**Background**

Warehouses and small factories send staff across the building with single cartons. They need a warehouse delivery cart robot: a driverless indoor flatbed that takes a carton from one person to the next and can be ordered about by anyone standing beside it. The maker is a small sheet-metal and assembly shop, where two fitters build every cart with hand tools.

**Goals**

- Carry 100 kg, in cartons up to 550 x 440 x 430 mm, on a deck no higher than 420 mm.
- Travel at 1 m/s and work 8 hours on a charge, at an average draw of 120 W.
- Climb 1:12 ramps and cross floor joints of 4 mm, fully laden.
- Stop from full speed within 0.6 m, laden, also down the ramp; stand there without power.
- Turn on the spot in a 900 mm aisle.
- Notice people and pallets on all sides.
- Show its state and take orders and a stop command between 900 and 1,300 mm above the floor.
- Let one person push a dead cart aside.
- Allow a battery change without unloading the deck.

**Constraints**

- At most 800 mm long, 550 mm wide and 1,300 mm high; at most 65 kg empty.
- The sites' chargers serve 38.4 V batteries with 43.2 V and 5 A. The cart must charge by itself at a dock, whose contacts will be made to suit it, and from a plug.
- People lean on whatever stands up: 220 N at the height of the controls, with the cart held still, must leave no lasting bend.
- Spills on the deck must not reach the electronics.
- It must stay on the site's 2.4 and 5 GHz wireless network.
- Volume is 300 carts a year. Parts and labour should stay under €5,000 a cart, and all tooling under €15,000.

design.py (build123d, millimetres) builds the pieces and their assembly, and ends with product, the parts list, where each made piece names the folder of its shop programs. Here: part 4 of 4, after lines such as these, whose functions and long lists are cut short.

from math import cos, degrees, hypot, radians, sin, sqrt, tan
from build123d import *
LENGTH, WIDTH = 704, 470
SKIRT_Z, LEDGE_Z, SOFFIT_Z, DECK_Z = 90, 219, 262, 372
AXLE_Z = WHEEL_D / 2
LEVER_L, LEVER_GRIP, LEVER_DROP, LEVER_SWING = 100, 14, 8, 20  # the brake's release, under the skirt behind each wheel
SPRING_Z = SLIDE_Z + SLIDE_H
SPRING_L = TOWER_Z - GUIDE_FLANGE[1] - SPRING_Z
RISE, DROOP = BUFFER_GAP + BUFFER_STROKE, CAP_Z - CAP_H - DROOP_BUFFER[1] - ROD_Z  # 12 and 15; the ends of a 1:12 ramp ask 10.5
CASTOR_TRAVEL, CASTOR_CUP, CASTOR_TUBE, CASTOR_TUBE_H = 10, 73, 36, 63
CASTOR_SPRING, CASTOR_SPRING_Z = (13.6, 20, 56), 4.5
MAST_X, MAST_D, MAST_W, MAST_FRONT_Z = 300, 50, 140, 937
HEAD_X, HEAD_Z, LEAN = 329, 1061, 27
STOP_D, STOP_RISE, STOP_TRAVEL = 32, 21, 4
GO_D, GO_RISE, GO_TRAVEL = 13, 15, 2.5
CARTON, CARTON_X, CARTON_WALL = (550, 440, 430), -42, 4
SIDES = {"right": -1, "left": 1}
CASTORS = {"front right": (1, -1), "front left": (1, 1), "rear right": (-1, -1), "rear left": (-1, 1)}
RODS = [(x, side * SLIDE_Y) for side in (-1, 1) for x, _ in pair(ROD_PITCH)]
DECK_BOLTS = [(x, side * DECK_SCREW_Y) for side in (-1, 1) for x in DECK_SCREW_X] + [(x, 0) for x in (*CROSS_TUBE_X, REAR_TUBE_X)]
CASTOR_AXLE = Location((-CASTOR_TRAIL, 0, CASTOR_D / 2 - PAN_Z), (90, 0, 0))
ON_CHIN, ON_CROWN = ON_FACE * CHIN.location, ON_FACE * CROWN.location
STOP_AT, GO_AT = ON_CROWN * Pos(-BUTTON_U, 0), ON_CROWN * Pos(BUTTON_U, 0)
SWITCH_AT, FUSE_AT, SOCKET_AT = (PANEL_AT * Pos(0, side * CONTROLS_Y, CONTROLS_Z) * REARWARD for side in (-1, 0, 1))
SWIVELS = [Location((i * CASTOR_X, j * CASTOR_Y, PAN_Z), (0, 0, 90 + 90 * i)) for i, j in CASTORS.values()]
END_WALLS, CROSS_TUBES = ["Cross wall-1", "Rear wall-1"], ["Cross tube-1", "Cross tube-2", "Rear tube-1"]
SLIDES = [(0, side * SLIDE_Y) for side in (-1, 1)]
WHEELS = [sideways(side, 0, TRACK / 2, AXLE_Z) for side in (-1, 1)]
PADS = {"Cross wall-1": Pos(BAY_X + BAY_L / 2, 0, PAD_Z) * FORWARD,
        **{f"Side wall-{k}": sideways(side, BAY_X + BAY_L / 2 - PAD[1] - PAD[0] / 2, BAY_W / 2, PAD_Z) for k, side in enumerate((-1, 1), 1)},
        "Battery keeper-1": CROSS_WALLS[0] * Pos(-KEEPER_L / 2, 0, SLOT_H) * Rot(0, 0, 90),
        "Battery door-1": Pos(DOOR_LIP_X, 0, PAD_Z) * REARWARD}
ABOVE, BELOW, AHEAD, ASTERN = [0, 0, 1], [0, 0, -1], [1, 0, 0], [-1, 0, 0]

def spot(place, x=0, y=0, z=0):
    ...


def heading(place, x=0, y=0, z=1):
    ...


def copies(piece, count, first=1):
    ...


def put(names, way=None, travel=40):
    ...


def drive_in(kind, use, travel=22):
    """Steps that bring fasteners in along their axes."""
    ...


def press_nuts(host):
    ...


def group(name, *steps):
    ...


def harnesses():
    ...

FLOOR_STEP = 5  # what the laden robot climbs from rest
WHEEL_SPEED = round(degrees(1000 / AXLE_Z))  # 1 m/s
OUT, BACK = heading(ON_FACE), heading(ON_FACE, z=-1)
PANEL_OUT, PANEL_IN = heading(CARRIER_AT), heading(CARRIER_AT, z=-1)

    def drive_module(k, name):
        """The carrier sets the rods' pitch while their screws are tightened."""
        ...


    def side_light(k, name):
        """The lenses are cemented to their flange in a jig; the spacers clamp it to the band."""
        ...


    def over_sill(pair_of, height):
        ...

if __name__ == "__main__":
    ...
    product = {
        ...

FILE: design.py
        "joints": [
            *[{"name": f"{name} suspension", "type": "slide", "on": "chassis", "moves": f"{name} carrier", "at": [*slide, AXLE_Z], "axis": ABOVE, "range": [-DROOP, RISE]}
              for name, slide in zip(SIDES, SLIDES)],
            *[{"name": f"{name} wheel", "type": "hinge", "on": f"{name} carrier", "moves": f"{name} hub", "at": spot(place), "axis": [0, 1, 0]} for name, place in zip(SIDES, WHEELS)],
            *[{"name": f"{name} brake release", "type": "hinge", "on": f"{name} carrier", "moves": f"{name} lever", "at": spot(WHEELS[k - 1]), "axis": [0, -1, 0],
               "range": [0, LEVER_SWING], "holds_by": [f"Brake lever-{k}", f"Brake magnet-{k}"]} for k, name in enumerate(SIDES, 1)],
            *[{"name": f"{name} springing", "type": "slide", "on": "chassis", "moves": f"{name} plunger", "at": spot(place), "axis": ABOVE, "range": [0, CASTOR_TRAVEL]}
              for name, place in zip(CASTORS, SWIVELS)],
            *[{"name": f"{name} swivel", "type": "hinge", "on": f"{name} plunger", "moves": f"{name} fork", "at": spot(place), "axis": ABOVE} for name, place in zip(CASTORS, SWIVELS)],
            *[{"name": f"{name} castor", "type": "hinge", "on": f"{name} fork", "moves": f"{name} roller", "at": spot(place * CASTOR_AXLE), "axis": [0, 1, 0]}
              for name, place in zip(CASTORS, SWIVELS)],
            {"name": "stop button", "type": "slide", "on": "chassis", "moves": "mushroom", "at": spot(STOP_AT), "axis": heading(STOP_AT, z=-1), "range": [0, STOP_TRAVEL]},
            {"name": "service button", "type": "slide", "on": "chassis", "moves": "green cap", "at": spot(GO_AT), "axis": heading(GO_AT, z=-1), "range": [0, GO_TRAVEL]},
            {"name": "main switch", "type": "hinge", "on": "chassis", "moves": "knob", "at": spot(SWITCH_AT), "axis": PANEL_OUT, "range": [0, 90],
             "holds_by": ["Switch knob-1", "Main switch-1"]},
        ],
        "stops": [stop for k, name in enumerate(SIDES, 1) for stop in (
            {"joint": f"{name} suspension", "at": RISE, "between": [f"Axle cap-{k}", "Base pan-1"]},
            {"joint": f"{name} suspension", "at": -DROOP, "between": [f"Droop buffer-{k}", f"Wheel cradle-{k}"]})],
        "springs": [{"copy": f"Spring-{k}", "from": ["left carrier" if y > 0 else "right carrier", [x, y, SPRING_Z]], "to": ["chassis", [x, y, SPRING_Z + SPRING_L]]}
                    for k, (x, y) in enumerate(RODS, 1)]
        + [{"copy": f"Castor spring-{k}", "from": [f"{name} plunger", spot(place, z=CASTOR_SPRING_Z)], "to": ["chassis", spot(place, z=CASTOR_SPRING_Z + CASTOR_SPRING[2])]}
           for k, (name, place) in enumerate(zip(CASTORS, SWIVELS), 1)],
        "bends": [[f"Buffer-{k}", f"Wheel carrier-{k}"] for k in (1, 2)],
        "drives": [{"joint": f"{name} wheel", "by": [f"Stator-{k}", f"Magnet ring-{k}"], "rated": 5, "peak": 12, "speed": WHEEL_SPEED, "brake": True} for k, name in enumerate(SIDES, 1)],
        "rolls": {"along": AHEAD, "wheels": [[f"{name} wheel", f"Tyre-{k}"] for k, name in enumerate(SIDES, 1)]
                  + [[f"{name} castor", f"Castor wheel-{k}"] for k, name in enumerate(CASTORS, 1)]},
        "tools": [{"on": "Deck-1", "at": [CARTON_X, 0, DECK_Z], "payload_kg": 100}],
        "carries": [{"on": ["Deck-1"], "newtons": 981}],
        "harnesses": harnesses(),
        "order": [
            # The frame
            put("Base pan-1"), *press_nuts("Base pan-1"), put(copies("Runner", 2), ABOVE), put(copies("Spring tower", 2), ABOVE, 50),
            *[step for wall in copies("Side wall", 2) + END_WALLS for step in (
                group(wall.lower(), put(wall), *press_nuts(wall)), put(f"@{wall.lower()}", ABOVE, 160))],
            *[{"put": copies("Upright", 2, first), "path": [[way * 35, 0, 0], [0, 0, 260]]} for first, way in ((1, 1), (3, -1))], put("Battery keeper-1", ASTERN),
            put(copies("Grommet", 2) + ["Tie mount-5"], AHEAD, 15), put(copies("Tie mount", 2, 6), ASTERN, 15), put("Tie mount-1", [0, -1, 0], 15), put("Tie mount-2", [0, 1, 0], 15),
            # The running gear
            *[put([f"Castor {part}-{k}" for part in ("plate", "plunger", "spring", "fork", "wheel")], BELOW, 70) for k in range(1, 5)],
            *[{"put": copies("Button screw M8", 16)[k::2], "path": [[0, 0, -20], [0, side * 20, 0], [0, 0, -100]]} for k, side in enumerate((-1, 1))],
            *drive_in("Guide bush", "Spring tower-1"), *drive_in("Guide bush", "Spring tower-2"), put(copies("Buffer", 2), BELOW, 50), *drive_in("Button screw M8", "buffers"),
            *[step for k, name in enumerate(SIDES, 1) for step in (drive_module(k, name), put(f"@{name} drive", BELOW, 240))],
            *drive_in("Flanged screw M6", "cradles", 40),
            # The lower bays
            *[put(pad, heading(place, z=-1), 20) for pad, place in zip(copies("Battery pad", 4), PADS.values())],
            group("rear panel", put("Contact carrier-1"), put(copies("Contact sleeve", 4), PANEL_OUT), put(copies("Charging strip", 2), PANEL_OUT), *drive_in("Long screw M4", "strips"),
                  group("panel plate", put("Rear panel-1"), *press_nuts("Rear panel-1")), put("@panel plate", PANEL_IN), *drive_in("Long screw M4", "carrier"),
                  put("Fuse holder-1", PANEL_OUT, 50), put("Panel nut-4", PANEL_IN, 50),
                  put(["Main switch-1", "Switch knob-1"], PANEL_IN), put("Charge socket-1", PANEL_IN), put(["Switch nut-1", "Panel nut-1"], PANEL_OUT)),
            put("@rear panel", ABOVE), *drive_in("Button screw M6", "rear panel"),
            *[step for k in (1, 2) for step in (
                group(f"lidar {k}", put(f"Lidar bracket-{k}"), put(f"Lidar-{k}", ABOVE), *drive_in("Button screw M3", f"lidar {k}")), put(f"@lidar {k}", ABOVE))],
            {"put": ["Servo driver-1"], "path": [[0, 0, 10], [200, 0, 0]]}, *drive_in("Button screw M4", "pan"),
            group("tray", put("Tray-1"), *press_nuts("Tray-1"), put(copies("Standoff", 12), BELOW, 12),
                  put(["Power board-1", "Control board-1", "Contactor-1"], ABOVE), put(["Computer-1", "Computer cooler-1"], ABOVE),
                  *drive_in("Button screw M3", "boards"), *drive_in("Button screw M4", "contactor")),
            put("@tray", ABOVE, 120), *drive_in("Button screw M4", "tray"),
            # The shells
            group("speaker", put("Speaker plate-1"), put("Speaker-1", [0, 1, 0]), *drive_in("Button screw M3", "speaker")),
            group("lower shell", put("Ledge-1"), put("Lower band-1", BELOW), put("Right waist wall-1", ABOVE), put("Left waist wall-1", ABOVE, 50),
                  *drive_in("Weld stud", "right"), *drive_in("Weld stud", "left"), *side_light(1, "right"), *side_light(2, "left"),
                  put("@speaker", [0, 1, 0]), *drive_in("Waist screw", "speaker plate")),
            put("@lower shell", ABOVE, 280), *drive_in("Flanged screw M4", "lower shell"),
            group("front camera", put("Front camera bracket-1"), put("Depth camera-1", AHEAD), *drive_in("Button screw M3", "camera 1")),
            group("upper shell", put("Upper band-1"), put("Deck sill-1", ABOVE), put("Soffit-1", BELOW), *press_nuts("Soffit-1"),
                  put("@front camera", ASTERN), *drive_in("Button screw M4", "front camera")),
            put("@upper shell", ABOVE, 110), *drive_in("Flanged screw M4", "upper shell"), put(copies("Blanking grommet", 2), ABOVE, 15),
            # The deck's frame is pushed forward and to the right against the sill, and then tightened
            group("deck frame", put("Side rail-1"), put(CROSS_TUBES + ["Mast beam-1"], ABOVE), put("Side rail-2", ABOVE),
                  put("Mast plate-1", ABOVE), put(copies("Rivet nut", len(DECK_BOLTS)), ABOVE, 15)),
            put("@deck frame", ABOVE), *drive_in("Button screw M6", "deck frame", 40), put("Deck gasket-1", ABOVE), put("Foot pad-1", ABOVE),
            # Mast and head
            group("mast", put("Mast channel-1"), put("Mast front-1", AHEAD), put("Head back-1", OUT),
                  put("Collar-1", ASTERN, 60), put("Collar front-1", AHEAD), put("Foot flange-1", BELOW), put("Collar cleat-1", ASTERN), *drive_in("Blind rivet", "collar"),
                  {"put": ["Tie mount-3"], "path": [[15, 0, 0], [0, 0, -90]]}, {"put": ["Tie mount-4"], "path": [[15, 0, 0], [0, 0, 65], [80, 0, 0]]}),
            put("@mast", ABOVE, 60), *drive_in("Foot screw", "foot"),
            group("head camera", put("Head camera bracket-1"), put("Depth camera-2", heading(ON_CHIN)), *drive_in("Button screw M3", "camera 2")),
            group("head", put("Head shell-1"), *drive_in("Insert", "Head shell-1"), put("Window-1", heading(ON_CHIN)),
                  put(["Stop button-1", "Stop mushroom-1"], heading(ON_CROWN), 50), put(["Service button-1", "Service cap-1"], heading(ON_CROWN), 50),
                  put(copies("Panel nut", 2, 2), heading(ON_CROWN, z=-1), 35),
                  put(["Touchscreen-1", "Screen board-1"], OUT), *drive_in("Button screw M3", "screen board", 40),
                  put(copies("Screen clamp", 2), BACK), *drive_in("Tapping screw", "clamps"), *drive_in("Button screw M3", "clamps"),
                  put(copies("Aerial", 2), BACK), put("@head camera", BACK, 60), *drive_in("Tapping screw", "head camera")),
            put("@head", OUT, 60), *drive_in("Button screw M3", "head"),
            # The deck is the cover for service, and the battery goes in last
            {"put": ["Deck-1"], "path": [[0, 0, 50], [-130, 0, 0]]}, *drive_in("Deck screw", "deck"),
            put("Battery-1", ASTERN, 500),
            group("door", put("Battery door-1"), *press_nuts("Battery door-1"), put("Battery pad-5", AHEAD)),
            put("@door", ASTERN, 170), *drive_in("Button screw M6", "door"),
            put("Carton-1", ABOVE, 60),
        ],
        "show": [
            {"move": {"service button": GO_TRAVEL}, "seconds": 0.3},
            {"move": {"service button": 0}, "light": True, "seconds": 0.3},
            {"move": {"roll": 150, "front right swivel": 180, "front left swivel": -180}, "seconds": 1},
            {"move": {"roll": 350, **over_sill("front", FLOOR_STEP)}, "seconds": 0.5, "steady": True},
            {"move": {"roll": 580, **over_sill("front", 0), "right suspension": FLOOR_STEP, "left suspension": FLOOR_STEP}, "seconds": 0.5, "steady": True},
            {"move": {"roll": 860, **over_sill("rear", FLOOR_STEP), "right suspension": 0, "left suspension": 0}, "seconds": 0.6, "steady": True},
            {"move": {"roll": 1000, **over_sill("rear", 0)}, "seconds": 0.5},
            {"move": {"roll": 850, "front right swivel": 0, "front left swivel": 0, "rear right swivel": 180, "rear left swivel": -180}, "seconds": 1},
            {"move": {"roll": 200}, "seconds": 1.3},
            {"move": {"stop button": STOP_TRAVEL}, "seconds": 0.3},
        ],
        # The length is the body's; the head leans 12 beyond it
        "spec": {"size": [LENGTH, WIDTH, 1148], "grams": 50000, "volts": 38.4, "watts": 120, "run_hours": 8,
                 "loads": [{"on": "Mast channel-1", "newtons": 220, "way": AHEAD, "at": [MAST_X - MAST_D / 2, 0, HEAD_Z]}]},  # pushed against its shut brakes
    }
